Subject: Guide robot for our stores

Hello,

We run large home and hardware stores, and shoppers can't find things. We want a robot that they ask on a touchscreen and then follow to the shelf. A second screen above it plays promotions. It carries nothing and needs no arms. We would take 100 a year. We aim at a build cost of €7,000 each, with no more than €20,000 for all tooling.

It must pass 650 mm gaps between displays and turn on the spot in an 800 mm aisle. Please keep it under 1.7 m tall and 70 kg. The touch picture should be at least 300 mm wide, with its centre 0.8 to 1.05 m above the floor. The promotion picture should be at least 250 mm wide.

It travels at 1 m/s, climbs 1:12 ramps and crosses 12 mm door sills. It works eight hours on a charge. It has to notice people, table tops and steps down.

People will lean on it. Allow for 50 N on the touchscreen, 300 N on the emergency stop, and a foot or basket of 250 N on any corner of the base. Drinks get spilt on it, but it stays indoors.

It must stay put when parked on a ramp. With a dead battery, one person must still be able to push it away on the level with less than 50 N.

It charges from a plug or at our existing station. The station has two spring fingers 60 mm apart, 160 mm above the floor, with an infrared beacon midway between them. The fingers project 20 mm and press with about 2 N each. Shop staff should reach the fuses with one hand tool.

Regards,
Store operations

**Design reasoning**

**What the aisle and the crowd ask**

I calculate with 70 kg where weight hurts and, where lightness hurts, with 55 kg and 6 kg of ballast.

- Ramp: 70 × 9.81 × (0.083 slope + 0.02 rolling) + 70 × 0.5 m/s² = 106 N at the floor.
- Push at the picture's top edge, 1,016 mm up: 50 × 1.016 = 51 N m, tipping the robot backwards.
- Turning: a 550 mm square base with 72 mm corners sweeps 2 × (203 × √2 + 72) = 718 mm, if it turns about its middle.

**Layout choices**

| Question | Chosen | Alternative, and why it loses |
|---|---|---|
| Driven axle | In the middle, with four castors | 150 mm further back: the front corners sweep about 960 mm, too much for the aisle |
| Motor | 6.5 inch hub motors, direct | In-line gearmotors of about 130 mm: only 106 mm lies between battery and tyre |
| Console support | Two columns, 260 mm apart | One 40 × 80 column: a push at the picture's edge twists it by 50 × 0.172 = 8.6 N m, or 215 N across screws 40 mm apart; two columns share it as 33 N each |
| Large shells | Vacuum-formed ABS | Injection moulds for shells 450 to 550 mm across would use up the tooling budget |

**Grip against tipping**

Each wheel hangs on a swing arm whose pivot is 130 mm ahead of the axle and 60 mm above the floor. Forward drive therefore adds 60/130 = 0.46 of its force to the tyre's load, and the spring can be light. At ride height it is squeezed from 91 to 78 mm. At 5.2 N/mm that is 68 N, and with the wheel's own 33 N each tyre carries about 100 N.

Light springs matter because their push helps to tip the robot. With castor contacts 198 mm behind the axle and the centre of mass an estimated 11 mm behind it, a 55 kg robot without ballast would resist 540 × 0.187 − 200 × 0.198 = 61 N m. The ballast, 6 kg at 195 mm ahead of the axle, adds 6 × 9.81 × 0.393 = 23 N m and makes it 84. With 400 N on the tyres only 45 N m would remain, less than the screen push.

The ramp sets the ballast. Facing up 1:12, a centre of mass about 0.4 m high takes off 18 N m. The screen push and the slope's pull, 50 N each, load the braked tyres by another 100 × 0.46 = 46 N, which takes off 9 N m. Without ballast 35 N m would remain, 16 less than the screen push; with it 84 − 18 − 9 = 57 N m remain.

The ramp needs 106 × 0.0825 / 2 = 4.4 N m a wheel; the motors are rated at 5 and peak at 12. The friction needed is 106 / (200 + 49) = 0.43. At rest the castors carry 122 N each on average, and they are rated for 30 kg, or 294 N. A 250 N foot on a front corner adds about 174 N to the castor there: 127 + 174 = 301 N, so they need a higher rating.

The arm moves 15 mm up and 10 mm down at the wheel. A rubber buffer and a rubber pad end its travel. Two flanged bronze bushes run on a 10 mm pin. Two dowels place each pivot block, one in a hole and one in a slot, so the wheels stand square without tight hole spacing.

**Parked, dead or stopped**

A ramp pulls a parked 70 kg robot with 57 N, or 2.4 N m a wheel. Each hub has a 4 N m spring-applied brake, which grips without power. A button in the console's left wall releases both brakes while held. It is fed by the battery or, if that is flat, by a reserve pack of primary cells. Neither feed reaches the motor driver.

The stop button makes the driver brake, then drops the motor relay 0.6 s later, and the hub brakes grip.

**Seeing floor, tables and people**

A lidar hangs under the deck and looks through the 12 mm gap between red band and base cover. Two cliff sensors under the console point 35° down and meet the floor about 710 mm ahead of the front castors. On the level at friction 0.4, braking gives 200 × 0.4 / (1 + 0.46 × 0.4) = 68 N, so 70 kg stops from 1 m/s in 0.52 m. That leaves 0.19 s to react before a step. At 40° down the sensors, 0.59 m up, would see 0.59/tan 35° − 0.59/tan 40° = 0.14 m less far and leave 0.05 s, which is too little. Test them on dark floors.

One depth camera looks down. A second looks through the chest face's lower border, 809 mm up, for table tops. The chest face is infrared-passing acrylic, so it needs no window.

The skirt is the bumper, with 6 mm of travel. It guards only the 0.08 m/s creep used in reverse and near obstacles.

**From the floor up to the head**

A 6 mm steel chassis plate carries wheels, castors, battery and boards. Under its front hangs the ballast, a steel bar that ends level with the skirt's lower edge, 30 mm above the floor. Six posts carry a 5 mm steel deck. The two profiles bolt to it and carry a welded aluminium console frame. Eight padded rests on the deck support the base cover; one stands near each corner.

The stop button stands over a seat welded to the frame, so a blow passes through the thickness of the plastic shelf into metal. A gasket under its collar and a foam frame round the neck shut the shelf against spills. A lid with a rim covers the boards below the lidar gap.

**Pieces at 100 a year**

| Pieces | Material | Process and what it asks |
|---|---|---|
| Skirt, band, base cover, rear cover, head shell | ABS | Vacuum formed and routed; 3° or 5° draft, round edges |
| Console panel, column covers | ABS | Routed and bent hot; one sheet each |
| Console trims | ABS | Routed, with grooves for the panel |
| Chassis, deck, spring bridge | Steel S235 | Laser cut, tapped, zinc plated |
| Console frame | Aluminium 5052-H32 | Laser cut, folded; tabs locate it for welding |
| Swing arms, pivot blocks | Aluminium 6061-T6 | Milled; bores from one side |
| Column cores | Aluminium 6063-T6 | Stock profile, sawn and tapped |
| Posts | Steel or aluminium | Sawn bar, tapped at both ends |
| Ballast | Steel S235 | Sawn flat bar, 120 × 50 mm, counterbored for four screws |
| Screen and sensor gaskets, battery and neck pads | Foam | Laser cut |

Motors, castors, screens, computers, sensors and battery are bought. The power, controller and brake boards are our own.

**Power and leads**

The pack holds 25.6 V × 20 Ah = 512 Wh, which is 64 W over eight hours. Screens, computers, lidar, depth cameras and fan take 45.5 W. The released brakes take another 15 W while driving, so the display computer dims idle screens.

Supply leads rise in the left column; Ethernet and the stop loops rise in the right. The motor leads have free loops for the arms' travel.

**Building it and getting back in**

Suspension, castors, ballast, bridge, boards and battery go on the chassis first. Skirt, lid and band follow, then the deck with its columns, the base cover, the console, neck and head. The board tray and rear cover close it.

Four M4 screws free the rear hatch, behind which lie the fuses and battery plug. The column covers slide off forward, after which base cover and band lift up the columns.

**Check against the brief**

| Target | Verdict |
|---|---|
| 650 mm gap; 800 mm aisle | Met: 550 mm wide; 718 mm swept |
| Under 1.7 m | Met: 1,504 mm |
| Under 70 kg | To be weighed on the first one: the parts add up to about 67 kg, 6 kg of it ballast |
| Pictures and touch height | Met: 344 and 294 mm wide; centre at 922 mm |
| 1 m/s; 1:12 ramp | 1 m/s met: 12.2 rad/s × 0.0825 m. But within 0.3 m of anything it creeps, so aisles under 1.15 m stay open until the stores say what speed they need there. Ramp met by calculation on the slope itself, forward, at friction 0.43 or more. To be tested at its foot, where the wheels droop 9 mm and each tyre's load falls from 100 to about 54 N |
| 12 mm sill | Forward with a run-up: to be tested. Missed in reverse and at creeping speed |
| Eight hours | Not shown: driving takes 45.5 + 15 + 14 for rolling = 75 W before losses, or 6.8 hours. Work out the share of driving and dimming, then test; little margin |
| People, table tops, steps | To be tested; at 1 m/s the robot has 0.19 s to react to a step |
| 50 N on the screen | Met for tipping on the level: 51 against 80 N m, as the push loads the braked tyres by another 50 × 0.46 = 23 N. Facing up a 1:12 ramp met by calculation only, and narrowly: 51 against 57 N m. To be tested there |
| 300 N on the stop; 250 N on a corner | To be tested on the first article, with stronger castors |
| Spills | To be tested |
| Holds on a ramp | Met: 2.4 of 4 N m a wheel, at friction 0.33 or more. Not shown with a 50 N screen push facing uphill: (57 + 50) × 0.0825 / 2 = 4.4 N m, less about 0.6 for rolling. That leaves only about 0.2 of the brake's 4 N m, so fit a stronger brake |
| Dead push under 50 N | To be tested; estimate 20 N |
| Charging station and plug | Met in position: contacts 60 mm apart, 160 mm high, 9 mm inside the skirt's rear, where 20 mm fingers reach. Charging at 2 N a finger: to be tested |
| Fuses with one tool | Met: four M4 screws, one 2.5 mm hex key |
| €7,000 and €20,000 | Not costed; formed shells, laser-cut sheet and stock profile serve it. Parts and forms must be priced before release |

Limits and open points:

- At 67 kg the two front castors together carry about 253 N, 58 N of it from the ballast, and a 12 mm step asks 1.27 times that from standstill, more than the tyres grip. The robot needs a run-up. Without ballast I estimate 0.4 to 0.5 m/s at friction 0.6; with it the robot needs more, which has to be tested. At creeping speed in reverse it stalls, so it must turn and cross forward. Near a door frame it creeps forward too, and stalls. Climbing from standstill at friction 0.6 takes castor wheels of about 150 mm, too tall for this chassis; the model has 63 mm ones. Can the stores lay wedge strips at their sills? Their answer isn't in yet.
- A hard lean on the head lifts the front castors: about 55 N on the level, or 40 N facing up a 1:12 ramp. The screen push leaves only 57 − 51 = 6 N m to spare on that ramp, and they rest on an estimated centre of mass, so try it there. The 40 N at the head calls for more ballast, and the mass limit leaves 3 kg.
- Down a 1:12 ramp, gravity takes 57 of the 68 N of braking. The robot's map marks each ramp, and the controller keeps to 0.3 m/s down it.
- The head's mounting plate lies against the vents in its back, and a plain one would cover them. It has a 90 mm hole behind each group of vents. Measure the display's temperature.

The screen push on the ramp and the stop before a step must be tested before we release the robot, as it could otherwise fall on someone.

design.py (build123d, millimetres) builds the pieces and their assembly, and ends with product, the parts list, where each made piece names the folder of its shop programs. Its other words: bodies: what moves as one, the first standing still; joins: how the copies of a body hold; joints: a tree, each at 0 in the pose drawn; stops: copies that meet at the end of a range; rolls: how it runs on the floor; springs: their two ends; cables: drawn only; order: each copy with the way it comes from, and how far; show: about six seconds of the product at work; along: threaded on before the wire is fixed; yearly: how many are made in a year; spec: the ratings, loads, sizes and flows of such a product; drives: what moves each axis. Part 1 of 4:

FILE: design.py
"""Retail guide kiosk robot: a two-wheeled base, twin columns, a chest touchscreen and a head screen. It faces -Y."""

import math
from functools import cache

from build123d import *


BASE = (Align.CENTER, Align.CENTER, Align.MIN)
TOP = (Align.CENTER, Align.CENTER, Align.MAX)
PITCH = {3: 0.5, 4: 0.7, 5: 0.8, 6: 1.0, 8: 1.25}  # ISO metric coarse
TAP_DRILL = {3: 2.5, 4: 3.3, 5: 4.2, 6: 5.0, 8: 6.8}
CLEAR = {3: 3.4, 4: 4.5, 5: 5.5, 6: 6.6, 8: 9.0}
CLINCH_HOLE, STANDOFF_HOLE, STUD_HOLE, INSERT_HOLE = 5.4, 4.2, 4.0, 5.0  # M4 nut, M3 standoff, M4 stud, M4 insert
BUSH_HOLE, BUSH_BORE = 22, 18  # cable grommet
CHAMFER = 0.5
EDGE_BREAK = 0.3  # on the cut edges of plates that a hand meets; it is milled, but not drawn


def sin(angle):
    return math.sin(math.radians(angle))


def cos(angle):
    return math.cos(math.radians(angle))


def tan(angle):
    return math.tan(math.radians(angle))


def both(*points):
    """Each point on the -X side, then on the +X side."""
    return [(side * x, y) for side in (-1, 1) for x, y in points]


def four(x, y, at=(0, 0)):
    """The corners of a rectangle of these half sizes."""
    return [(at[0] + i * x, at[1] + j * y) for i in (-1, 1) for j in (-1, 1)]


# ---------------------------------------------------------------- base shells
WALL, DRAFT = 3, 3  # of the formed shells
SKIRT_W, SKIRT_R, SKIRT_Z, SKIRT_H, SKIRT_EDGE = 550, 72, 30, 69, 20
SKIRT_OPENING, OPENING_R = 444, 40
BAND_W, BAND_R, BAND_Z, BAND_H, BAND_EDGE, BAND_DRAFT = 534, 60, 103, 105, 6, 5
BAND_OPENING = 396
COVER_W, COVER_R, COVER_Z, COVER_H, COVER_EDGE = 508, 60, 220, 70, 50
COVER_TOP = COVER_Z + COVER_H
SONAR_Z, SONAR_X, SONAR_PITCH, SONAR_D = 139, (-203, 0, 203), 23, 19
SERVICE_Z, HATCH_NOTCH = 160, (290, 82, 3)  # the way to fuses and battery plug, at the rear
HATCH, HATCH_DROP = (289, 81), 16  # flush in the notch: all that it carries stays 1 mm and more behind the skirt at the end of its travel
HATCH_SCREW_X, HATCH_SCREW_Y, JAMB, JAMB_OUT = 133, (-30, 12), (44, 74, 10), 10
HATCH_SCREWS = both(*[(HATCH_SCREW_X, y) for y in HATCH_SCREW_Y])
CONTACT_X, KEY_X, SOCKET_X = 30, -90, 90  # dock contacts, key and charge socket on the hatch
KEY_D, SOCKET_D, RECEIVER_D, STOP_D, RELEASE_D = 19, 16, 12, 22, 19  # panel threads of 1 mm pitch
PANEL_PLAY = 0.3
CONTACT_BLOCK, CONTACT_HEAD, CONTACT_SHANK = (100, 34, 4), (24, 4), 21
LID, LID_R, LID_T, LID_WINDOW, LID_WINDOW_R, LID_RIM = (440, 460), 100, 2, (244, 210), 15, (8, 4)  # under the lidar's gap
LID_Z = BAND_Z + BAND_H - WALL - LID_T

# ---------------------------------------------------------------- chassis
CHASSIS_W, CHASSIS_R, CHASSIS_Z, CHASSIS_T = 500, 25, 80, 6
CHASSIS_TOP = CHASSIS_Z + CHASSIS_T
PLATE_T = 5  # deck, spring bridge and neck plates
DECK_Z, DECK_W, DECK_Y = 245, 370, (-195, 185)
DECK_TOP = DECK_Z + PLATE_T
DECK_POSTS = both((102, -165), (102, -75), (130, 118))
COVER_RESTS, REST_D, REST_SQUEEZE = four(170, 170) + four(60, 170), 16, 0.5  # they bear a foot or a basket on the base cover
RUBBER_FOOT = (16, 13.4, 3)  # base, top, height
BRIDGE_Z, BRIDGE_SIZE, BRIDGE_POSTS = 178, (320, 120), four(92, 46)
BAND_POSTS, SKIRT_MOUNTS, MOUNT_H = four(210, 112), four(236, 140), 10
POST_D = {4: 10, 6: 12, 8: 16}  # bar for each thread
BATTERY = (122.4, 244.4, 140)  # 25.6 V 20 Ah pack
TRAY_Z, TRAY_T, TRAY_IN, TRAY_W, TRAY_L, TRAY_SCREWS = 32, 2, 124, 170, 240, four(76, 100)
PAD = (100, 110, 6)
CASTOR_AT, CASTOR_HOLES, CASTOR_D, CASTOR_TRAIL = four(213, 213), four(23, 23), 63, 15  # as far out as their sweep and the skirt's travel allow
BALLAST, BALLAST_Y, BALLAST_HOLES = (130, 120, 50), -195, four(45, 45)  # it fits between the front bumper switches' grommets
BALLAST_BORE, BALLAST_SEAT = 11, 17  # counterbore for M6 cap screws
CLIFF_AT, CLIFF_EARS = both((140, 241)), 18  # the rear pair; the front pair looks ahead from under the console
BUMPERS = [(-115, -240, 0), (115, -240, 0), (-240, -110, -90), (240, -110, 90), (-95, 240, 180), (95, 240, 180)]  # x, y, turn
BUMPER_EARS, PLUNGER_REACH = [(-11.1, -5.15), (11.1, 5.15)], 28  # hole pattern of a V-size microswitch
SKIRT_STOP, SKIRT_STOP_W, SKIRT_STOP_AT = 262, 30, 60  # tabs that end the skirt's travel after 6 mm
TIE_Z, TIE_REACH, MOTOR_TIE_X = (400, 530), 18, 83
CHASSIS_BUSHES, BRIDGE_BUSHES = both((82, -205), (188, -130), (115, 205)), both((106, 0))
BOARD_T, BOARD_R, SPACER_H = 1.6, 3, 6
BOARD_Z = CHASSIS_TOP + SPACER_H
POWER_AT, POWER_SIZE, POWER_HOLES = (0, 173), (180, 84), four(85, 37) + [(0, -37), (0, 37)]
CONTROL_AT, CONTROL_SIZE, CONTROL_HOLES = (0, -165), (130, 70), four(60, 30) + [(0, -30), (0, 30)]
POWER_PLUGS = {"battery": (-14.6, -33), "driver": (14.6, -33), "key": (70, 30), "stop": (43.5, 10), "console": (-68, -34), "navigation": (68, -34),
               "controller": (-35, 35), "dock": (14, 35), "charge": (-13.5, 35), "amplifier": (-78.5, -28.5), "release": (-50, -35)}
CONTROL_PLUGS = {"power": (-31, 29), "beacon": (-11.5, 29), "driver": (22, 29), "navigation": (38, 29), "battery": (54, 19),
                 **{f"sonar {n}": (x, -17) for n, x in enumerate((-24, 0, 24), 1)}, **{f"cliff {n}": (x, -17) for n, x in enumerate((-41, 41, -56, 56), 1)},
                 **{f"bumper {n}": at for n, at in enumerate(((-48, -29), (48, -29), (-57, -6), (57, -6), (-57, 3), (57, 3)), 1)}}
BRAKE_AT, BRAKE_SIZE, BRAKE_HOLES = (-165, 157), (70, 54), four(30, 22)
BRAKE_PLUGS = {"power": (17, 19), "reserve": (0, 18), "button": (-17, 19), "left": (-17, -18), "driver": (0, -19), "right": (17, -18)}
BRAKE_AMPS = 0.3  # each coil; it releases from 18 V
RESERVE, RESERVE_AT, RESERVE_BASE, RESERVE_HOLES, RESERVE_SOCKET = (70, 38, 38), (168, 155), 60, [(0, -25), (0, 25)], (-35, 0, 28)
FUSE_AT = (-24, -16)  # the main fuse holder's peg
VOLTS, RAILS = 25.6, {"console": (12, 2.5), "navigation": (12, 1.8), "controller": (5, 0.5)}  # volts, amps
BATTERY_SOCKET = (POWER_PLUGS["battery"][0], BATTERY[1] / 2, BATTERY[2] - 20)
BATTERY_PORT = (45, BATTERY[1] / 2, BATTERY[2] - 34)  # CAN
DRIVER, DRIVER_HOLES = (126, 97, 28), four(70, 30)
DRIVER_SOCKETS = {"power": (POWER_PLUGS["driver"][0], 48.5, 13), "CAN": (CONTROL_PLUGS["driver"][0], -48.5, 13), "stop": (45, 48.5, 13), "brakes": (-30, 48.5, 13),
                  "left": (-63, 0, TIE_REACH), "right": (63, 0, TIE_REACH)}
COMPUTER, COMPUTER_AT, COMPUTER_HOLES = (130, 110, 32), (0, 0), four(72, 35)
COMPUTER_SOCKETS = {"power": (40, 55, 18), "controller": (10, -55, 18), "lidar": (-10, -55, 18), "Ethernet": (65, -18, 18), "camera": (-65, -18, 18),
                    "chest camera": (40, -55, 18)}
LIDAR, LIDAR_AT, LIDAR_HOLES, LIDAR_SOCKET = (77, 77, 19), (0, -152), four(28, 28), (-4, -38.5, 12)
DECK_BUSH, DECK_SUPPLY_BUSH = (0, -92), (68, 90)

# ---------------------------------------------------------------- drive and suspension
WHEEL_D, WHEEL_W, WHEEL_X = 165, 45, 190  # 6.5 inch hub motor
AXLE_Z, AXLE_D, AXLE_FLATS = WHEEL_D / 2, 16, 14
DRUM_D, HUB_SCREW_R, HUB_SCREWS, HUB_TEETH, HUB_MAGNETS = 134, 63, 6, 27, 30
MAGNET_SEAT_D, BACK_IRON_T = 112, 3  # the steel ring that closes the magnets' flux inside the aluminium drum
DRUM_BORE = MAGNET_SEAT_D + 2 * BACK_IRON_T
ARM_X, ARM_W, ARM_L, ARM_R, ARM_TAIL = 140, 34, 130, 12, 21
PIVOT_Z = 60  # driving forward adds 0.46 of its force to the tyre's load: the grip for a sill comes from the drive, not from the spring
DROOP, BUMP = 4.6, 6.7  # 10.4 mm down and 15 mm up at the wheel; the foot of a 5 degree ramp takes 9.3
CAP_H, CAP_GAP, CAP_HOLES, CAP_THREAD = 10, 0.3, four(9, 14), 17  # M5 at 2 N m, 2 kN a screw: 180 MPa in the hollow axle
AXLE_SLOT = (AXLE_D + 0.1, AXLE_FLATS - CAP_GAP)
ARM_TOP, ARM_FOOT = 44, AXLE_Z + AXLE_FLATS / 2 - AXLE_SLOT[1] - PIVOT_Z  # above the pivot: the faces with the spring's seat and the axle's slot
ARM_BELLY, ARM_BACK, ARM_BLEND = [(70, -ARM_R), (96, -7), (102, ARM_FOOT)], [(60, 6.5), (24, ARM_R)], 9
THROAT_AT, THROAT_R, HORN_TIP = (74, 20.5), 14, 48  # the arm hooks round the edge of its bay; the horn lands on the droop pad
ARM_BAY, ARM_BAY_Y = (ARM_W + 20, 108), -2
PIN_D, PIN_PLAY, PIN_HEAD, PIN_TIP, CLIP_D, CLIP_T = 10, 0.04, (14, 3), 3, 8, 1  # DIN 6799 clip
BUSH_OD, BUSH_PRESS, BUSH_L, BUSH_FLANGE = 12, 0.04, 12, (18, 1)  # s7 in H7
BLOCK_W, BLOCK_GAP, BLOCK_D, BLOCK_BASE, BLOCK_HOLE_X, BLOCK_THREAD = 58, 36.4, 32, 5, 23.6, 12
BLOCK_H, BLOCK_HOLES, BLOCK_DOWELS = CHASSIS_Z - PIVOT_Z, four(BLOCK_HOLE_X, 10), both((BLOCK_HOLE_X, 0))
DOWEL_D, DOWEL_L, DOWEL_IN, DOWEL_TIGHT, DOWEL_SLIP = 4, 12, 7, 3.98, 4.03  # ISO 2338; under- and oversize dowel reamers
DOWEL_SLOT = (5, 4.05)  # in the chassis, along the line of a block's dowels: their distance may be 0.5 out, and the block still stands square to 0.1 degree
# 68 N at ride height, 100 N on the floor with the wheel's own weight: two thirds of the robot's weight stay on the castors.
# At 5.2 N/mm the spring has nearly run out at the droop pad, so that a robot that is pushed over resists more the further it leans.
SPRING_OD, SPRING_WIRE, SPRING_COILS, SPRING_FREE = 28, 2.8, 7.5, 91
SEAT_D, SEAT_DEPTH = 29, 4
SEAT_Z = PIVOT_Z + ARM_TOP - SEAT_DEPTH
SPRING_L = BRIDGE_Z - SEAT_Z
GUIDE_D, GUIDE_L, BUFFER_D, BUFFER_L, BUFFER_POST, DROOP_PAD_Y = 20, 18, 15, 15, (47, 16), -67
SPRINGS, BUFFERS = both((ARM_X, 0)), both((ARM_X, -36))

# ---------------------------------------------------------------- columns
FLOOR_Z = 610  # the console's underside
COLUMN_X, COLUMN_Y, COLUMN_W, COLUMN_D, COLUMN_R = 130, 15, 84, 220, 7
FOOT_SWEEP, FOOT_BLEND, FOOT_RISE, FOOT_ARC = 56, 12, 36, (6, 72)  # half axes and arc of the feet: forward, sideways and up
FOOT_H = round(FOOT_RISE * (sin(FOOT_ARC[1]) - sin(FOOT_ARC[0])))
FOOT_TOP, FOOT_CAP = COVER_TOP + FOOT_H, 5  # the sweep ends in a short drafted cap
SLIP = 0.3  # round what slides into place
CORE_Y, CORE_W, CORE_D, CORE_PORTS, CORE_THREAD = 25, 40, 80, (-20, 20), 24  # 40 x 80 slot-8 profile
RISER_Y, COVER_POST_Y = -33, (-65, 92)  # cable way and cover posts inside each column
CORE_SCREWS = both(*[(COLUMN_X, CORE_Y + y) for y in CORE_PORTS])
COVER_POSTS = both(*[(COLUMN_X, y) for y in COVER_POST_Y])
RISERS = both((COLUMN_X, RISER_Y))
COLUMN_H, GUIDE_T, GUIDE_INSET = FLOOR_Z - FOOT_TOP - 1, 10, 12
GUIDE_Z = (GUIDE_INSET, COLUMN_H - GUIDE_INSET - GUIDE_T)
BACK_OPENING, BACK_SCREW_X = 64, 26  # the covers open at the rear
BACK_HOLES = both(*[(BACK_SCREW_X, z + GUIDE_T / 2) for z in GUIDE_Z])
CORE_FRONT, CORE_REAR = (CORE_Y - COLUMN_Y + k * (CORE_D / 2 + SLIP) for k in (-1, 1))  # from the column's middle, with play
COVER_WINDOW, COVER_WINDOW_Y = (48, 120), 11

# ---------------------------------------------------------------- console
# u runs to the rear, v up.
CHEST_Y, CHEST_Z, LEAN = -92, 922, 15
CHEST_PICTURE, CHEST_FACE_H, FACE_T = (344, 194), 256, 2
INNER_W, TRIM_W, TRIM_D, TRIM_EDGE = 400, 30, 42, 3
SLAB_END, BOTTOM_TRIM_H = -318, 26  # down the face
BOTTOM_TRIM_D = 16  # the column covers slide out under it
SHELF_Z, SHELF_Y, SHOULDER_R = 1120, 255, 62
PANEL_T, GROOVE_DEPTH, GROOVE_PLAY = 4, 5, 0.2
PANEL_TOP = SHELF_Z - FACE_T
STRIP_S, LENS_D, LENS_SINK, MIC_X, MIC_D, MIC_SINK = 152, 17, 21, (-73, -39, 39, 73), 7, 12
CHEST_FACE = (INNER_W - 2 * SLIP, CHEST_FACE_H)
GASKET_W, GASKET_T, GASKET_LEFT = 5, 2, 1.4  # foam under the chest face's rim, free and squeezed

# The housing behind the slab and what it holds
MONITOR, MONITOR_SOCKETS, VESA = (364, 218, 24), both((125, 0)), four(50, 50)  # VESA 100, M4
FLOOR_T, FLOOR_Y, FRAME_T = 5, (-157, 155), 3
TRIM_ROOM = 3  # each side, for a weldment that holds its width to 2 mm
HOUSING_W = INNER_W - 2 * TRIM_ROOM
FRAME_W = HOUSING_W - 2 * FRAME_T
FRAME_DEPTH = FACE_T + PANEL_T + 1  # the walls' front edge, behind the face
REAR_LEAN, REAR_FLANGE, REAR_SIZE, REAR_R, REAR_EDGE = 6, 30, (HOUSING_W - 1, 500), 26, 16
REAR_TRAY, REAR_TRAY_T, REAR_SCREWS, REAR_POSTS = (380, 480), 2, four(179, 150), four(150, 205)
REAR_SLOT = 8  # the tray's screws find the walls at any such width
REAR_H = 44
REAR_TOP = REAR_H + SLIP  # the cover's rim stands clear of the walls
SCREEN_BUSH, HEAD_BUSH, SUPPLY_BUSH, AMP_BUSH = (120, 110), (36, 180), (120, -90), (70, 5)
REAR_BUSHES = [*both(SCREEN_BUSH, SUPPLY_BUSH), HEAD_BUSH, AMP_BUSH]
ANTENNA_AT, MIC_LEAD_X, LEAD_BOSS = (160, 60), 35, 7  # the leads of camera and microphones leave by bosses through the rail
FAN_AT, FAN_HOLES = (0, -150), 71.5  # 80 mm fan
ANDROID_AT, ANDROID_HOLES, AMP_AT, AMP_HOLES, STANDOFF_H = (0, 90), four(68, 45), (0, -45), four(36, 21), 8
VENT_W, VENT_L, VENT_PITCH = 5, 84, 11
CARRIER_S, CARRIER_W, CARRIER_FLANGE, RAIL_W, RAIL_DEPTH = -35, 220, 25, 30, 21
STRIP_SCREWS, CAMERA_SCREWS = both((56, 0)), both((13, 0))
MIC_BOARD, MIC_LIFT, MIC_CAPSULE, LENS_BARREL, MIC_FOAM_T = (166, 28), 9, (6, 2.5), 14, 6  # the foam is squeezed by a quarter
MONITOR_Z = GASKET_LEFT - FACE_T - MONITOR[2]
YOKE_Y, YOKE_Z, YOKE_W, YOKE_FLANGE, YOKE_T = 130, 1110, 136, 30, 4
TAB_W, TAB_PLAY, FLOOR_TABS, CARRIER_TABS, YOKE_TABS = 20, 0.2, (-60, 100), (-75, 75), (-35, 35)  # they place each member in the walls for welding
CLEAT_W, CLEAT_T, CLEAT_X, CLEAT_END, CLEAT_S, CLEAT_Y = 20, RAIL_DEPTH - FACE_T - PANEL_T, 155, 12, (-200, STRIP_S - 5), 26
CLEAT_HOLE = 8  # the cleats lie flat on three rails, where the front floats 2 mm each way until its screws are tight
CLEAT_NOTCH, NOTCH_SINK, NOTCH_FLARES = 36, 0.5, ((15, 15), (15, 15), (65, 15))  # in the walls' edge: width, below the rail's face, and the lean of its ends
MORTISE_PLAY, MORTISE_R = 0.1, 4.2
FRONT_RISE = 25  # the front comes off this far above the level
TRIM_POCKET, TRIM_POCKET_DEPTH, TRIM_POCKET_S, TRIM_POCKET_U = (24, 24), 24, ((-168, -44), (-8, 110)), (166, 256)  # width and depth; behind the face; ends
SPEAKER_AT, SPEAKER_HOLES, SPEAKER_D = (130, -120), 62, 68
RELEASE_AT = (230, 90)  # the brake release, in the left wall under the hand of whoever pushes the robot from behind
DEPTH_CAMERA, DEPTH_CAMERA_HOLES, DEPTH_BUSH = (90, 25, 25), both((22.5, 0)), (0, -64)
# A second depth camera looks through the chest face's lower border, from 14 degrees under the level to 44 over it:
# it sees a table top at 750 mm until 0.25 m away, and the robot's whole height from 0.75 m.
CHEST_CAMERA, CHEST_CAMERA_S, CHEST_CAMERA_PLAY, CHEST_CAMERA_WAY = (72, 14, 22.5), -117, 1, 24
CHEST_CAMERA_HOLES, CHEST_LENSES, CHEST_LENS_D = both((28, 0)), [(-25, 0), (0, 0), (25, 0)], 8
BRACKET_Y, BRACKET_TILT, BRACKET_T, BRACKET_W, BRACKET_S = -78, 35, 2, 94, (-30, 18)  # the cliff sensors on it see the floor 710 mm ahead of the castors
BRACKET_FLANGE, BRACKET_HOLES, BRACKET_WAY = 32, both((30, 23)), 24
WING_L, WING_TOP, WING_TOE, WING_SENSOR = 24, 14, 10, (13, -8)
STOP_Y, STOP_KEY = 186, (3.2, 24.1)  # the stop button stands on the shelf behind the neck, with the key notch of IEC 60947-5-1
STOP_COLLAR, STOP_GASKET_T, STOP_GASKET_LEFT = 30, 1.5, 1.2  # its nut draws collar, gasket and shelf down on the seat
STOP_SEAT, STOP_SEAT_HOLE, STOP_NOTCH = (80, 48), 24, 38  # the gap in the yoke takes a 27 mm socket
STOP_Z = PANEL_TOP + STOP_GASKET_LEFT

# ---------------------------------------------------------------- neck and head
NECK_Y, NECK_LEAN, NECK_W, NECK_D, NECK_R = 115, 12, 170, 75, 5
NECK_WALL, NECK_TUBE, NECK_RIB_S = 2, (60, 30, 2), 180
NECK_PAD, NECK_PAD_T, NECK_PAD_LEFT = (182, 89), 6, PANEL_TOP - PANEL_T - YOKE_Z  # soft closed-cell foam, free and squeezed
NECK_PLAY = 1  # in all, for the extruded cover, the coats and the welds
NECK_OPENING = NECK_W + NECK_PLAY, NECK_D / cos(NECK_LEAN) + 2 * PANEL_T * tan(NECK_LEAN) + NECK_PLAY
NECK_FOOT, NECK_FOOT_HOLES, NECK_PLATE, NECK_PLATE_HOLES, NECK_WAY = (130, 50), four(52, 14), (120, 100), four(48, 36), (44, 18)
HEAD_Y, HEAD_Z, HEAD_LEAN = 30, 1382, 28
HEAD_SIZE, HEAD_T, HEAD_R, HEAD_EDGE, HEAD_DROP = (452, 298), 40, 54, 8, 6
HEAD_PICTURE, HEAD_FACE, HEAD_FACE_R = (294, 165), (390, 238), 8
BORDER_T, GLASS_T, GLASS_INSET = 0.5, 2, 1
RECESS_DEPTH = BORDER_T + GLASS_T
HEAD_DISPLAY, HEAD_EARS, HEAD_STANDOFF = (306, 178, 15), four(160, 60, (0, HEAD_DROP)), 18
HEAD_PLATE, HEAD_BOSSES, BOSS_D, INSERT_L = (380, 214), four(178, 95), 14, 8
BOSS_L = HEAD_T - 2 * WALL - RECESS_DEPTH - FRAME_T

# ---------------------------------------------------------------- working planes, each with its Z outward
CHEST = Plane((0, CHEST_Y, CHEST_Z), (1, 0, 0), (0, -cos(LEAN), sin(LEAN)))
SIDE = Plane((0, CHEST_Y, CHEST_Z), (0, 1, 0), (1, 0, 0))
REAR_MID = REAR_SIZE[1] / 2 + 1
REAR = Plane((0, FLOOR_Y[1] + REAR_MID * sin(REAR_LEAN), FLOOR_Z + REAR_MID * cos(REAR_LEAN)), (-1, 0, 0), (0, cos(REAR_LEAN), -sin(REAR_LEAN)))
HEAD = Plane((0, HEAD_Y - HEAD_DROP * sin(HEAD_LEAN), HEAD_Z - HEAD_DROP * cos(HEAD_LEAN)), (1, 0, 0), (0, -cos(HEAD_LEAN), sin(HEAD_LEAN)))
NECK = Plane((0, NECK_Y, PANEL_TOP), (1, 0, 0), (0, -sin(NECK_LEAN), cos(NECK_LEAN)))
BRACKET_Z = FLOOR_Z - 2 * BRACKET_T - BRACKET_S[1] * cos(BRACKET_TILT) + BRACKET_T * sin(BRACKET_TILT)
BRACKET = Plane((0, BRACKET_Y, BRACKET_Z), (1, 0, 0), (0, -cos(BRACKET_TILT), -sin(BRACKET_TILT)))
BRACKET_FOLD = 90 - BRACKET_TILT
ON_FLANGE = Pos(0, BRACKET_S[1], BRACKET_T) * Rot(BRACKET_FOLD, 0, 0) * Pos(0, 0, -BRACKET_T)  # this and the wings' seats are in the bracket's own frame
ON_WINGS = [Pos(k * BRACKET_W / 2, 0, -2 * BRACKET_T) * Rot(0, k * WING_TOE, 0) * Pos(k * WING_SENSOR[0], WING_SENSOR[1], 2 * BRACKET_T) * Rot(0, 0, -90 * k) for k in (-1, 1)]
SHELF_V, SHELF_U = SHELF_Z - CHEST_Z, SHELF_Y - CHEST_Y
SHOULDER_S = (SHELF_V - SHOULDER_R * (1 - sin(LEAN))) / cos(LEAN)  # where the face starts to curve


def band_wall(side, z):
    """The band's front (-1) or rear (1) face at a height, in the band's own frame."""
    return Plane((0, side * (BAND_W / 2 - (z - BAND_Z) * tan(BAND_DRAFT)), z - BAND_Z), (-side, 0, 0), (0, side * cos(BAND_DRAFT), sin(BAND_DRAFT)))


def face(s, depth):
    """(u, v) of a point s up the chest face and this deep behind it."""
    return s * sin(LEAN) + depth * cos(LEAN), s * cos(LEAN) - depth * sin(LEAN)


def rear(s, depth=0):
    """(u, v) of a point s up the console's rear plane and this deep inside it."""
    p = SIDE.to_local_coords(REAR.from_local_coords((0, s, -depth)))
    return p.X, p.Y


def neck_length(depth):
    """How far up the neck's axis the plane lies that is this deep behind the head's face."""
    return -(HEAD.to_local_coords(NECK.origin).Z + depth) / NECK.z_dir.dot(HEAD.z_dir)


# Each pair of cleats, from the console's outside: in the side profile, with y outward, and in space, with z outward
CLEAT_SPOTS = [Pos(*face(s, 0)) * Rot(0, 0, 90 - LEAN) for s in CLEAT_S] + [Pos(CLEAT_Y - CHEST_Y, SHELF_V)]
CLEAT_ROWS = [CHEST.location * Pos(0, s) for s in CLEAT_S] + [Pos(0, CLEAT_Y, SHELF_Z)]
BRACKET_SCREWS = [tuple((BRACKET.location * ON_FLANGE * Pos(*at)).position)[:2] for at in BRACKET_HOLES]
SPEAKER_STUDS = four(SPEAKER_HOLES / 2, SPEAKER_HOLES / 2, SPEAKER_AT)
FAN_SCREWS = four(FAN_HOLES / 2, FAN_HOLES / 2, FAN_AT)
NECK_FOOT_Y = NECK_Y + (PANEL_TOP - YOKE_Z - PLATE_T) * tan(NECK_LEAN)
NECK_POST_START = -(PANEL_TOP - YOKE_Z - PLATE_T) / cos(NECK_LEAN)
NECK_POST_L = neck_length(HEAD_T - WALL + PLATE_T) - NECK_POST_START
NECK_COVER_START = -(PANEL_TOP - YOKE_Z - NECK_PAD_LEFT) / cos(NECK_LEAN)
NECK_COVER_L = neck_length(HEAD_T) - NECK_COVER_START
NECK_MITRE = 90 - NECK_LEAN - HEAD_LEAN


def moved(points, to):
    return [(to[0] + x, to[1] + y) for x, y in points]


CASTOR_SCREWS = [p for at in CASTOR_AT for p in moved(CASTOR_HOLES, at)]
BALLAST_SCREWS = moved(BALLAST_HOLES, (0, BALLAST_Y))
BLOCK_SCREWS = [p for at in both((ARM_X, -ARM_L)) for p in moved(BLOCK_HOLES, at)]
DOWELS = [p for at in both((ARM_X, -ARM_L)) for p in moved(BLOCK_DOWELS, at)]
OUTER_DOWELS, INNER_DOWELS = (both((ARM_X + k * BLOCK_HOLE_X, -ARM_L)) for k in (1, -1))
CLIFF_SCREWS = [p for at in CLIFF_AT for p in moved(both((CLIFF_EARS, 0)), at)]
BUMPER_SCREWS = [(x + a * cos(turn) + b * sin(turn), y + a * sin(turn) - b * cos(turn)) for x, y, turn in BUMPERS for a, b in BUMPER_EARS]
BOARD_SCREWS = moved(POWER_HOLES, POWER_AT) + moved(CONTROL_HOLES, CONTROL_AT) + moved(BRAKE_HOLES, BRAKE_AT)
RESERVE_SCREWS = moved(RESERVE_HOLES, RESERVE_AT)
REAR_STANDOFFS = moved(ANDROID_HOLES, ANDROID_AT) + moved(AMP_HOLES, AMP_AT)
# Tapped holes by thread
CHASSIS_TAPS = {6: CASTOR_SCREWS + BALLAST_SCREWS, 5: TRAY_SCREWS, 4: SKIRT_MOUNTS + RESERVE_SCREWS, 3: CLIFF_SCREWS + BUMPER_SCREWS + BOARD_SCREWS}
DECK_TAPS = {4: moved(COMPUTER_HOLES, COMPUTER_AT)}
BRIDGE_TAPS = {4: DRIVER_HOLES}
FLOOR_TAPS = {4: BRACKET_SCREWS}


# ================================================================ shared features
def holes(table):
    """A sketch of round holes from {diameter: places}."""
    with BuildSketch() as sketch:
        for d, places in table.items():
            with Locations(*places):
                Circle(d / 2)
    return sketch.sketch


def plate(size, radius, thickness, table, at=(0, 0)):
    """A flat plate with round corners and round holes."""
    with BuildPart() as part:
        with BuildSketch():
            with Locations(at):
                RectangleRounded(*size, radius)
            if table:
                add(holes(table), mode=Mode.SUBTRACT)
        extrude(amount=thickness)
    return part.part


def tub(size, radius, height, edge, draft, inset=0):
    """A drafted block with round corners and a round top edge, standing on z = 0; inset gives the room inside its wall."""
    side = inset / cos(draft)
    with BuildPart() as part:
        with BuildSketch():
            RectangleRounded(size[0] - 2 * side, size[1] - 2 * side, radius - side)
        extrude(amount=height - inset, taper=draft)
        fillet(part.faces().sort_by(Axis.Z)[-1].edges(), edge - inset)
    return part.part


def blind_hole(drill, depth, bore=None, bore_depth=0):
    """The room of a drilled hole from z = 0 down, with its 118 degree point; bore is the thread or seat at its mouth."""
    mouth = [(bore / 2, 0), (bore / 2, -bore_depth), (drill / 2, -bore_depth)] if bore else [(drill / 2, 0)]
    with BuildPart() as part:
        with BuildSketch(Plane.XZ):
            Polygon((0, 0), *mouth, (drill / 2, -depth), (0, -depth - drill / 2 / tan(59)), align=None)
        revolve(axis=Axis.Z)
    return part.part


def tapped_hole(d, depth):
    """A blind thread, drilled three pitches deeper."""
    return blind_hole(TAP_DRILL[d], depth + 3 * PITCH[d], d, depth)


def boss(length):
    """A stub of ABS rod from z = 0 down, drilled for an M4 heat-set insert."""
    with BuildPart() as part:
        Cylinder(BOSS_D / 2, length, align=TOP)
        chamfer(part.edges().sort_by(Axis.Z)[-1], CHAMFER)
        add(blind_hole(INSERT_HOLE, INSERT_L + 2), mode=Mode.SUBTRACT)
    return part.part


def frame(size, radius, width, thickness):
    """A flat rim of even width inside these sizes."""
    with BuildPart() as part:
        with BuildSketch():
            RectangleRounded(*size, radius)
            RectangleRounded(size[0] - 2 * width, size[1] - 2 * width, max(radius - width, 1), mode=Mode.SUBTRACT)
        extrude(amount=thickness)
    return part.part


def turned(*profile):
    """A body of revolution about Z from (radius, z) corners."""
    with BuildPart() as part:
        with BuildSketch(Plane.XZ):
            Polygon(*profile, align=None)
        revolve(axis=Axis.Z)
    return part.part


def ring(bore, outside, z0, z1):
    return turned((bore / 2, z0), (outside / 2, z0), (outside / 2, z1), (bore / 2, z1))


def strip(corners, t):
    """The section of a sheet folded through these mid-thickness corners, with inside radius t."""
    with BuildSketch() as sketch:
        with BuildLine():
            FilletPolyline(*corners, radius=1.5 * t)
        trace(line_width=t)
    return sketch.sketch.clean()


def slab_profile(near, far, start, end=SHELF_U):
    """The console's side profile between two depths: up the face from start, round the shoulder and along the shelf."""
    centre = face(SHOULDER_S, SHOULDER_R)
    with BuildSketch() as sketch:
        with BuildLine():
            Polyline(face(SHOULDER_S, near), face(start, near), face(start, far), face(SHOULDER_S, far))
            Polyline((centre[0], SHELF_V - near), (end, SHELF_V - near), (end, SHELF_V - far), (centre[0], SHELF_V - far))
            for depth in (near, far):
                RadiusArc(face(SHOULDER_S, depth), (centre[0], SHELF_V - depth), SHOULDER_R - depth)
        make_face()
    return sketch.sketch


# ================================================================ base shells
SKIRT_FORM = (SKIRT_W, SKIRT_W), SKIRT_R, SKIRT_H, SKIRT_EDGE, DRAFT
BAND_FORM = (BAND_W, BAND_W), BAND_R, BAND_H, BAND_EDGE, BAND_DRAFT
COVER_FORM = (COVER_W, COVER_W), COVER_R, COVER_H, COVER_EDGE, DRAFT
REAR_FORM = REAR_SIZE, REAR_R, REAR_H, REAR_EDGE, DRAFT


def square_opening(size):
    with BuildSketch() as sketch:
        RectangleRounded(size, size, OPENING_R)
    return sketch.sketch


def cover_windows():
    """They lie inside the columns, as the cover's screws do"""
    with BuildSketch() as sketch:
        with Locations(*both((COLUMN_X, COVER_WINDOW_Y))):
            RectangleRounded(*COVER_WINDOW, 6)
    return sketch.sketch


def make_skirt():
    """The bumper: it floats on four rubber mounts and trips the switches behind it."""
    with BuildPart() as part:
        add(tub(*SKIRT_FORM))
        add(tub(*SKIRT_FORM, WALL), mode=Mode.SUBTRACT)
        with BuildSketch():
            add(square_opening(SKIRT_OPENING))
            add(holes({CLEAR[4]: SKIRT_MOUNTS}))
        extrude(amount=SKIRT_H, mode=Mode.SUBTRACT)
    return part.part


SONAR_HOLES = {SONAR_D: [(x + k * SONAR_PITCH / 2, 0) for x in SONAR_X for k in (-1, 1)]}
CONTACT_HOLES = {CLEAR[6]: both((CONTACT_X, 0)), RECEIVER_D + PANEL_PLAY: [(0, 0)]}


def make_band():
    """The lidar scans through the gap between this band's ledge and the base cover."""
    with BuildPart() as part:
        add(tub(*BAND_FORM))
        add(tub(*BAND_FORM, WALL), mode=Mode.SUBTRACT)
        with BuildSketch():
            add(square_opening(BAND_OPENING))
            add(holes({CLEAR[4]: BAND_POSTS}))
        extrude(amount=BAND_H, mode=Mode.SUBTRACT)
        with BuildSketch(band_wall(-1, SONAR_Z)):
            add(holes(SONAR_HOLES))
        extrude(amount=3 * WALL, both=True, mode=Mode.SUBTRACT)
        with BuildSketch(Plane.XZ):
            width, height, radius = HATCH_NOTCH
            RectangleRounded(width, 2 * height, radius)
        extrude(amount=-BAND_W, mode=Mode.SUBTRACT)
    return part.part


def make_hatch():
    """Four screws free it; its leads are long enough for it to lie on the floor."""
    table = {CLEAR[4]: HATCH_SCREWS, **CONTACT_HOLES, KEY_D + PANEL_PLAY: [(KEY_X, 0)], SOCKET_D + PANEL_PLAY: [(SOCKET_X, 0)]}
    return plate(HATCH, HATCH_NOTCH[2], WALL, table, (0, -HATCH_DROP))


JAMB_HOLES = {INSERT_HOLE: [(0, y) for y in HATCH_SCREW_Y]}


def make_hatch_jamb():
    """Cemented behind each side of the band's notch, with a spare hatch as its jig; the hatch lies on it."""
    return plate(JAMB[:2], 2, JAMB[2], JAMB_HOLES, (JAMB_OUT, -HATCH_DROP))


def make_bay_lid():
    """It shuts the lidar's gap off from the boards, and sheds what is spilt beyond their edges."""
    with BuildPart() as part:
        with BuildSketch():
            RectangleRounded(*LID, LID_R)
            RectangleRounded(*LID_WINDOW, LID_WINDOW_R, mode=Mode.SUBTRACT)
            add(holes({CLEAR[4]: BAND_POSTS, POST_D[8] + 1: [(x, y) for x, y in DECK_POSTS if abs(y) > LID_WINDOW[1] / 2]}), mode=Mode.SUBTRACT)
        extrude(amount=LID_T)
    return part.part


def make_lid_rim():
    """The dam round the lid's window."""
    width, height = LID_RIM
    return frame([side + 2 * width for side in LID_WINDOW], LID_WINDOW_R + width, width, height)


def column_foot(inset=0):
    """The pedestal that a column sweeps out into, on the cover's top; inset gives the room inside."""
    centre, rise = FOOT_RISE * sin(FOOT_ARC[1]), FOOT_RISE + inset
    low, high = (math.degrees(math.asin((centre - z) / rise)) for z in (-inset, FOOT_H - FOOT_CAP))
    with BuildPart() as part:
        for step in range(7):
            angle = low + (high - low) * step / 6
            ahead, beside = (axis - (axis + inset) * cos(angle) for axis in (FOOT_SWEEP, FOOT_BLEND))
            with BuildSketch(Plane.XY.offset(centre - rise * sin(angle))) as section:
                with Locations((0, (beside - ahead) / 2)):
                    RectangleRounded(COLUMN_W + 2 * beside, COLUMN_D + ahead + beside, COLUMN_R + beside)
        loft()
        extrude(section.sketch, FOOT_CAP - inset, taper=DRAFT)
        fillet(part.faces().sort_by(Axis.Z)[-1].edges(), WALL + 1 - inset)
    return part.part


def cover_form(inset=0):
    """The base cover's outer body with both feet; inset gives the room inside."""
    with BuildPart() as part:
        add(tub(*COVER_FORM, inset))
        with Locations(*[(x, y, COVER_H) for x, y in both((COLUMN_X, COLUMN_Y))]):
            add(column_foot(inset))
    return part.part


def make_base_cover():
    with BuildPart() as part:
        add(cover_form())
        add(cover_form(WALL), mode=Mode.SUBTRACT)
        with BuildSketch():
            add(cover_windows())
            add(holes({CLEAR[4]: COVER_POSTS}))
        extrude(amount=COVER_H + FOOT_H, mode=Mode.SUBTRACT)
    return part.part


def make_contact_block():
    """It backs the hatch where the dock's sprung fingers press, and takes the contacts' nuts."""
    return plate(CONTACT_BLOCK[:2], 8, CONTACT_BLOCK[2], CONTACT_HOLES)


def make_dock_contact():
    """A brass button on an M6 shank; its lead's ring lug lies between its two nuts and isn't drawn"""
    r, h = CONTACT_HEAD[0] / 2, CONTACT_HEAD[1]
    return turned((0, h), (r - 1, h), (r, h - 1), (r, 0), (2.3, 0), (2.3, -2), (3, -2), (3, 0.8 - CONTACT_SHANK), (2.2, -CONTACT_SHANK), (0, -CONTACT_SHANK))


# ================================================================ chassis
def dowel_slots():
    """Each pivot block is placed by its outer dowel, in a round hole, and set square by its inner one, in a slot."""
    with BuildSketch() as sketch:
        with Locations(*INNER_DOWELS):
            SlotOverall(*DOWEL_SLOT)
    return sketch.sketch


def make_chassis_plate():
    wheel_bay, lead_bay = (57, 180), (40, 30)
    with BuildPart() as part:
        with BuildSketch() as sketch:
            RectangleRounded(CHASSIS_W, CHASSIS_W, CHASSIS_R)
            with PolarLocations(SKIRT_STOP_AT, 4):
                RectangleRounded(SKIRT_STOP_W, 2 * SKIRT_STOP, 4)
            Rectangle(TRAY_IN + 1, BATTERY[1] + 3, mode=Mode.SUBTRACT)
            for size, at in ((wheel_bay, (WHEEL_X, 0)), (ARM_BAY, (ARM_X + 6, ARM_BAY_Y)), (lead_bay, (ARM_X - 24, 0))):
                with Locations(*both(at)):
                    Rectangle(*size, mode=Mode.SUBTRACT)
            fillet([v for v in sketch.vertices() if abs(v.Y) < 130 and abs(v.X) < CHASSIS_W / 2 - 1], 4)
            add(holes(CHASSIS_TAPS), mode=Mode.SUBTRACT)
            add(holes({CLEAR[8]: DECK_POSTS, CLEAR[6]: BRIDGE_POSTS, CLEAR[5]: BLOCK_SCREWS, DOWEL_SLIP: OUTER_DOWELS, CLEAR[4]: BAND_POSTS, BUSH_HOLE: CHASSIS_BUSHES}), mode=Mode.SUBTRACT)
            add(dowel_slots(), mode=Mode.SUBTRACT)
        extrude(amount=CHASSIS_T)
    return part.part


def make_deck():
    table = {CLEAR[8]: DECK_POSTS + CORE_SCREWS, CLEAR[4]: COVER_POSTS + COVER_RESTS, CLEAR[3]: moved(LIDAR_HOLES, LIDAR_AT),
             BUSH_HOLE: [*RISERS, DECK_BUSH, DECK_SUPPLY_BUSH], **DECK_TAPS}
    return plate((DECK_W, DECK_Y[1] - DECK_Y[0]), 25, PLATE_T, table, (0, sum(DECK_Y) / 2))


def make_spring_bridge():
    """It takes both springs, holds the battery down and carries the motor driver."""
    return plate(BRIDGE_SIZE, 40, PLATE_T, {CLEAR[6]: BRIDGE_POSTS, CLEAR[4]: SPRINGS + BUFFERS, BUSH_HOLE: BRIDGE_BUSHES, **BRIDGE_TAPS})


POSTS = {  # thread, length
    "deck": (8, DECK_Z - CHASSIS_TOP),
    "bridge": (6, BRIDGE_Z - CHASSIS_TOP),
    "band": (4, LID_Z - CHASSIS_TOP),
    "cover": (4, FOOT_TOP - WALL - DECK_TOP),
    "rear": (4, REAR_TOP - WALL - REAR_TRAY_T),
    "stop": (4, *BUFFER_POST),
}
REST_L = COVER_TOP - WALL + REST_SQUEEZE - RUBBER_FOOT[2] - DECK_TOP
POST_THREAD = {4: 12, 6: 14, 8: 18}


def post(thread, length, bar=None):
    """A round spacer, tapped at both ends."""
    with BuildPart() as part:
        Cylinder((bar or POST_D[thread]) / 2, length, align=BASE)
        chamfer(part.edges().filter_by(GeomType.CIRCLE), CHAMFER)
        with Locations(Pos(0, 0, length), Rot(180, 0, 0)):
            add(tapped_hole(thread, POST_THREAD[thread]), mode=Mode.SUBTRACT)
    return part.part


def make_deck_post():
    return post(*POSTS["deck"])


def make_bridge_post():
    return post(*POSTS["bridge"])


def make_band_post():
    return post(*POSTS["band"])


def make_cover_post():
    return post(*POSTS["cover"])


def make_rear_post():
    return post(*POSTS["rear"])


def make_stop_post():
    """It hangs from the spring bridge and carries the bump stop."""
    return post(*POSTS["stop"])


def peg(length, bar):
    """A round stub from z = 0 down, tapped M4 at that end."""
    with BuildPart() as part:
        Cylinder(bar / 2, length, align=TOP)
        chamfer(part.edges().filter_by(GeomType.CIRCLE), CHAMFER)
        add(tapped_hole(4, POST_THREAD[4]), mode=Mode.SUBTRACT)
    return part.part


def make_spring_guide():
    """It centres the spring's upper end."""
    return peg(GUIDE_L, GUIDE_D)


def make_cover_rest():
    """With the band lifted and turned 15 degrees, its ledge stands on the four outer rests and carries the base cover."""
    return peg(REST_L, REST_D)


def make_battery_tray():
    """A hat section under the chassis; with the robot on a stand and the plug pulled, four screws let the battery down."""
    x, low, high = (TRAY_IN + TRAY_T) / 2, TRAY_T / 2, CHASSIS_Z - TRAY_Z - TRAY_T / 2
    with BuildPart() as part:
        with BuildSketch(Plane.XZ):
            add(strip([(-TRAY_W / 2, high), (-x, high), (-x, low), (x, low), (x, high), (TRAY_W / 2, high)], TRAY_T))
        extrude(amount=TRAY_L / 2, both=True)
        with BuildSketch():
            add(holes({CLEAR[5]: TRAY_SCREWS}))
        extrude(amount=CHASSIS_Z, mode=Mode.SUBTRACT)
    return part.part


def make_ballast():
    """A flat bar under the chassis' front: it keeps the robot standing when someone leans on the screen on a ramp."""
    with BuildPart() as part:
        Box(*BALLAST, align=BASE)
        chamfer(part.edges(), CHAMFER)
        extrude(holes({CLEAR[6]: BALLAST_HOLES}), BALLAST[2], mode=Mode.SUBTRACT)
        extrude(holes({BALLAST_BORE: BALLAST_HOLES}), BALLAST_SEAT, mode=Mode.SUBTRACT)
    return part.part


def make_battery_pad():
    """Foam, squeezed by a third between battery and spring bridge."""
    with BuildPart() as part:
        with BuildSketch():
            RectangleRounded(*PAD[:2], 8)
        extrude(amount=PAD[2])
    return part.part


def make_power_board():
    return plate(POWER_SIZE, BOARD_R, BOARD_T, {3.2: POWER_HOLES, 2.4: [FUSE_AT]})


def make_brake_board():
    return plate(BRAKE_SIZE, BOARD_R, BOARD_T, {3.2: BRAKE_HOLES})


def make_controller_board():
    return plate(CONTROL_SIZE, BOARD_R, BOARD_T, {3.2: CONTROL_HOLES})


# ================================================================ suspension
def arm_profile():
    """About the pivot: x runs back to the axle, y up."""
    end, (x, y) = ARM_L + ARM_TAIL, THROAT_AT
    with BuildSketch() as sketch:
        with BuildLine():
            Polyline((0, -ARM_R), *ARM_BELLY, (end, ARM_FOOT), (end, ARM_TOP), (HORN_TIP, ARM_TOP), (HORN_TIP, y + THROAT_R), (x, y + THROAT_R))
            ThreePointArc((x, y + THROAT_R), (x + THROAT_R, y), (x, y - THROAT_R))
            Polyline((x, y - THROAT_R), *ARM_BACK, (0, ARM_R))
            ThreePointArc((0, ARM_R), (-ARM_R, 0), (0, -ARM_R))
        make_face()
        fillet([v for v in sketch.vertices() if any((Vector(v) - corner).length < 0.01 for corner in ARM_BELLY + ARM_BACK)], ARM_BLEND)
    return sketch.sketch


def make_swing_arm():
    with BuildPart() as part:
        with BuildSketch(Plane.YZ):
            add(arm_profile())
            Circle(BUSH_OD / 2, mode=Mode.SUBTRACT)  # H7 seat of the bushes
        extrude(amount=ARM_W / 2, both=True)
        chamfer([e for e in part.edges().filter_by(GeomType.CIRCLE) if abs(e.radius - BUSH_OD / 2) < 0.01], CHAMFER)
        with Locations((0, ARM_L, ARM_TOP)):
            Cylinder(SEAT_D / 2, SEAT_DEPTH, align=TOP, mode=Mode.SUBTRACT)
        with Locations((0, ARM_L, ARM_FOOT)):  # the slot sets the axle parallel to the pivot
            Box(ARM_W, *AXLE_SLOT, align=BASE, mode=Mode.SUBTRACT)
        with Locations(*[Pos(x, ARM_L + y, ARM_FOOT) * Rot(180, 0, 0) for x, y in CAP_HOLES]):
            add(tapped_hole(5, CAP_THREAD), mode=Mode.SUBTRACT)
    return part.part


def make_axle_cap():
    """It stands short of the arm, so that its screws squeeze the axle's flats."""
    return plate((ARM_W, 2 * ARM_TAIL), 3, CAP_H, {CLEAR[5]: CAP_HOLES})


def block_profile():
    with BuildSketch() as sketch:
        with Locations((0, -BLOCK_H)):
            Rectangle(BLOCK_D, BLOCK_H + ARM_R, align=(Align.CENTER, Align.MIN))
        fillet(sketch.vertices().group_by(Axis.Y)[-1], ARM_R)
    return sketch.sketch

def make_pivot_block():
    """It hangs under the chassis, where two dowels set it square."""
    with BuildPart() as part:
        with BuildSketch(Plane.YZ):
            add(block_profile())
            Circle(PIN_D / 2, mode=Mode.SUBTRACT)  # H7, reamed through both ears
        extrude(amount=BLOCK_W / 2, both=True)
        chamfer([e for e in part.edges().filter_by(GeomType.CIRCLE) if abs(e.radius - PIN_D / 2) < 0.01], CHAMFER)
        with Locations((0, 0, BLOCK_BASE - BLOCK_H)):
            Box(BLOCK_GAP, BLOCK_D, BLOCK_H + ARM_R, align=BASE, mode=Mode.SUBTRACT)
        with Locations(*[Pos(x, y, -BLOCK_H) * Rot(180, 0, 0) for x, y in BLOCK_HOLES]):
            add(tapped_hole(5, BLOCK_THREAD), mode=Mode.SUBTRACT)
        with Locations(*[Pos(x, y, -BLOCK_H) * Rot(180, 0, 0) for x, y in BLOCK_DOWELS]):
            add(blind_hole(DOWEL_TIGHT, DOWEL_IN + 1), mode=Mode.SUBTRACT)
    return part.part


PIN_GROOVE = (BLOCK_W + 0.2, CLIP_T + 0.05)  # from the head, width
PIN_L = BLOCK_W + PIN_TIP + CLIP_T


def make_pivot_pin():
    r, (head, h), (at, w) = (PIN_D - PIN_PLAY) / 2, PIN_HEAD, PIN_GROOVE
    return turned((0, h), (head / 2 - CHAMFER, h), (head / 2, h - CHAMFER), (head / 2, 0), (r, 0), (r, -at), (CLIP_D / 2, -at), (CLIP_D / 2, -at - w),
                  (r, -at - w), (r, 0.8 - PIN_L), (r - 0.8, -PIN_L), (0, -PIN_L))


def make_wheel_spring():
    return ring(SPRING_OD - 2 * SPRING_WIRE, SPRING_OD, 0, SPRING_L)


# ================================================================ columns
def core_profile():
    slot = [(-4.1, 0), (-4.1, -4), (-10, -4), (-10, -7), (-4.5, -12.5), (4.5, -12.5), (10, -7), (10, -4), (4.1, -4), (4.1, 0)]
    void = [(17.5, -7.5), (17.5, 7.5), (10, 7.5), (4, 13.5), (-4, 13.5), (-10, 7.5), (-17.5, 7.5), (-17.5, -7.5), (-10, -7.5), (-4, -13.5), (4, -13.5), (10, -7.5)]
    mouths = [Pos(0, k * CORE_D / 2) * Rot(0, 0, 90 - 90 * k) for k in (-1, 1)] + [Pos(k * CORE_W / 2, y) * Rot(0, 0, -90 * k) for k in (-1, 1) for y in CORE_PORTS]
    with BuildSketch() as sketch:
        RectangleRounded(CORE_W, CORE_D, 3)
        with Locations(*mouths):
            Polygon(*slot, align=None, mode=Mode.SUBTRACT)
        Polygon(*void, align=None, mode=Mode.SUBTRACT)
        with Locations(*four(CORE_W / 2 - 5, CORE_D / 2 - 5)):
            Rectangle(5, 5, mode=Mode.SUBTRACT)
        add(holes({TAP_DRILL[8]: [(0, y) for y in CORE_PORTS]}), mode=Mode.SUBTRACT)
    return sketch.sketch


CORE_L = FLOOR_Z - DECK_TOP


def make_column_core():
    with BuildPart() as part:
        extrude(core_profile(), CORE_L)
        with Locations(*[(0, y, z) for y in CORE_PORTS for z in (0, CORE_L - CORE_THREAD)]):
            Cylinder(4, CORE_THREAD, align=BASE, mode=Mode.SUBTRACT)
    return part.part


def make_column_cover():
    """One sheet, open at the rear. With its back off it slides forward, so that base cover and band can be lifted."""
    with BuildPart() as part:
        with BuildSketch():
            RectangleRounded(COLUMN_W, COLUMN_D, COLUMN_R)
            RectangleRounded(COLUMN_W - 2 * WALL, COLUMN_D - 2 * WALL, COLUMN_R - WALL, mode=Mode.SUBTRACT)
            with Locations((0, COLUMN_D / 2)):
                Rectangle(BACK_OPENING, 4 * WALL, mode=Mode.SUBTRACT)
        extrude(amount=COLUMN_H)
    return part.part


def guide_outline():
    with BuildSketch() as sketch:
        with Locations((0, SLIP)):
            RectangleRounded(COLUMN_W - 2 * WALL - 0.1, COLUMN_D - 2 * WALL - 2 * SLIP, COLUMN_R - WALL + 0.5)
        with Locations((0, CORE_FRONT)):
            Rectangle(CORE_W + 4 * SLIP, COLUMN_D, align=(Align.CENTER, Align.MIN), mode=Mode.SUBTRACT)
        with Locations((0, RISER_Y - COLUMN_Y + 10)):
            RectangleRounded(BUSH_HOLE + 2, 60, 8, mode=Mode.SUBTRACT)
    return sketch.sketch


def make_column_guide():
    """A fork bonded into each end of a column cover; it straddles cables and core, and its ends take the back's inserts."""
    with BuildPart() as part:
        extrude(guide_outline(), GUIDE_T)
        with Locations(*[Pos(x, COLUMN_D / 2 - WALL, GUIDE_T / 2) * Rot(-90, 0, 0) for x in (-BACK_SCREW_X, BACK_SCREW_X)]):
            add(blind_hole(INSERT_HOLE, INSERT_L + 2), mode=Mode.SUBTRACT)
    return part.part


def make_column_back():
    return plate((BACK_OPENING - 4 * SLIP, COLUMN_H), 1, WALL, {CLEAR[4]: BACK_HOLES}, (0, COLUMN_H / 2))


def make_column_tongue():
    """Bonded to the back; it closes the guide's fork behind the core."""
    with BuildPart() as part:
        Box(CORE_W - 4, COLUMN_D / 2 - WALL - CORE_REAR, GUIDE_T, align=(Align.CENTER, Align.MAX, Align.MIN))
    return part.part


# ================================================================ console frame, welded aluminium
WALL_FLANGE_S = (FLOOR_T + 3 - REAR_MID, REAR_SIZE[1] / 2)


def cleat_notch(before, after):
    """A cleat passes through it with room all round, led in by its flared ends; the rail's tab lies in its floor."""
    half, floor, tab, seat = CLEAT_NOTCH / 2, RAIL_DEPTH + NOTCH_SINK, (TAB_W + TAB_PLAY) / 2, RAIL_DEPTH + FRAME_T
    with BuildSketch() as sketch:
        Polygon((-half - floor * tan(before), 0), (-half, -floor), (-tab, -floor), (-tab, -seat), (tab, -seat), (tab, -floor), (half, -floor), (half + floor * tan(after), 0), align=None)
    return sketch.sketch


def wall_profile():
    """The flat of a side wall, up to the bend at its rear edge."""
    notch, back, top = SLAB_END + BOTTOM_TRIM_H + 3, BOTTOM_TRIM_D + 0.5, SHELF_V - FRAME_DEPTH
    low, corner = FLOOR_Z - CHEST_Z, (face(SHOULDER_S, SHOULDER_R)[0], top)
    u, v = rear(0, 2 * FRAME_T)
    with BuildSketch() as sketch:
        with BuildLine():
            Polyline(corner, (u + (top - v) * tan(REAR_LEAN), top), (u + (low - v) * tan(REAR_LEAN), low), face((low + back * sin(LEAN)) / cos(LEAN), back),
                     face(notch, back), face(notch, FRAME_DEPTH), face(SHOULDER_S, FRAME_DEPTH))
            RadiusArc(face(SHOULDER_S, FRAME_DEPTH), corner, SHOULDER_R - FRAME_DEPTH)
        make_face()
        add(holes({STUD_HOLE: SPEAKER_STUDS}), mode=Mode.SUBTRACT)
        for spot, flares in zip(CLEAT_SPOTS, NOTCH_FLARES):
            add(spot * cleat_notch(*flares), mode=Mode.SUBTRACT)
        with Locations(*[(y - CHEST_Y, low) for y in FLOOR_TABS]):
            Rectangle(TAB_W + TAB_PLAY, 2 * FLOOR_T, mode=Mode.SUBTRACT)
        with Locations(*[(YOKE_Y + y - CHEST_Y, top) for y in YOKE_TABS]):
            Rectangle(TAB_W + TAB_PLAY, 2 * (top + CHEST_Z - YOKE_Z + YOKE_T), mode=Mode.SUBTRACT)
        with Locations(*[face(CARRIER_S + s, FRAME_T / 2 - MONITOR_Z) for s in CARRIER_TABS]):
            Rectangle(FRAME_T + TAB_PLAY, TAB_W + TAB_PLAY, rotation=-LEAN, mode=Mode.SUBTRACT)
        for row in range(-3, 4):  # speaker grille
            with Locations((SPEAKER_AT[0], SPEAKER_AT[1] + 8 * row)):
                SlotOverall(2 * math.sqrt((SPEAKER_D / 2 - 3) ** 2 - (8 * row) ** 2), 4, mode=Mode.SUBTRACT)
    return sketch.sketch


RELEASE_HOLE = {RELEASE_D + PANEL_PLAY: [RELEASE_AT]}


def side_wall():
    """Its outside is z = 0; the flange at its rear takes the board tray."""
    up, outward = (sin(REAR_LEAN), cos(REAR_LEAN), 0), (cos(REAR_LEAN), -sin(REAR_LEAN), 0)
    with BuildPart() as part:
        extrude(wall_profile(), FRAME_T, dir=(0, 0, 1))
        with BuildSketch(Plane((*rear(WALL_FLANGE_S[1]), 0), outward, -Vector(up))):
            add(strip([(-4 * FRAME_T, FRAME_T / 2), (-FRAME_T / 2, FRAME_T / 2), (-FRAME_T / 2, REAR_FLANGE)], FRAME_T))
        extrude(amount=WALL_FLANGE_S[1] - WALL_FLANGE_S[0])
        with Locations(*[Plane((*rear(s), HOUSING_W / 2 - x), up, outward) for x, s in REAR_SCREWS if x > 0]):
            Cylinder(CLINCH_HOLE / 2, FRAME_T, align=TOP, mode=Mode.SUBTRACT)
    return part.part


def make_left_wall():
    with BuildPart() as part:
        add(side_wall())
        extrude(holes(RELEASE_HOLE), FRAME_T, mode=Mode.SUBTRACT)
    return part.part


def make_right_wall():
    with BuildPart() as part:
        add(mirror(side_wall(), Plane.XY, mode=Mode.PRIVATE))
    return part.part


def tabs(places):
    """They run through both walls and end flush with them."""
    with BuildSketch() as sketch:
        with Locations(*[(0, y) for y in places]):
            Rectangle(HOUSING_W, TAB_W)
    return sketch.sketch


def make_console_floor():
    with BuildPart() as part:
        with BuildSketch():
            with Locations((0, sum(FLOOR_Y) / 2)):
                Rectangle(FRAME_W, FLOOR_Y[1] - FLOOR_Y[0])
            add(tabs(FLOOR_TABS))
            add(holes({CLEAR[8]: CORE_SCREWS, BUSH_HOLE: [*RISERS, DEPTH_BUSH], **FLOOR_TAPS}), mode=Mode.SUBTRACT)
            with Locations((0, 80)), GridLocations(1, VENT_PITCH, 1, 8):  # the fan's inlet
                SlotOverall(VENT_L, VENT_W, mode=Mode.SUBTRACT)
        extrude(amount=FLOOR_T)
    return part.part
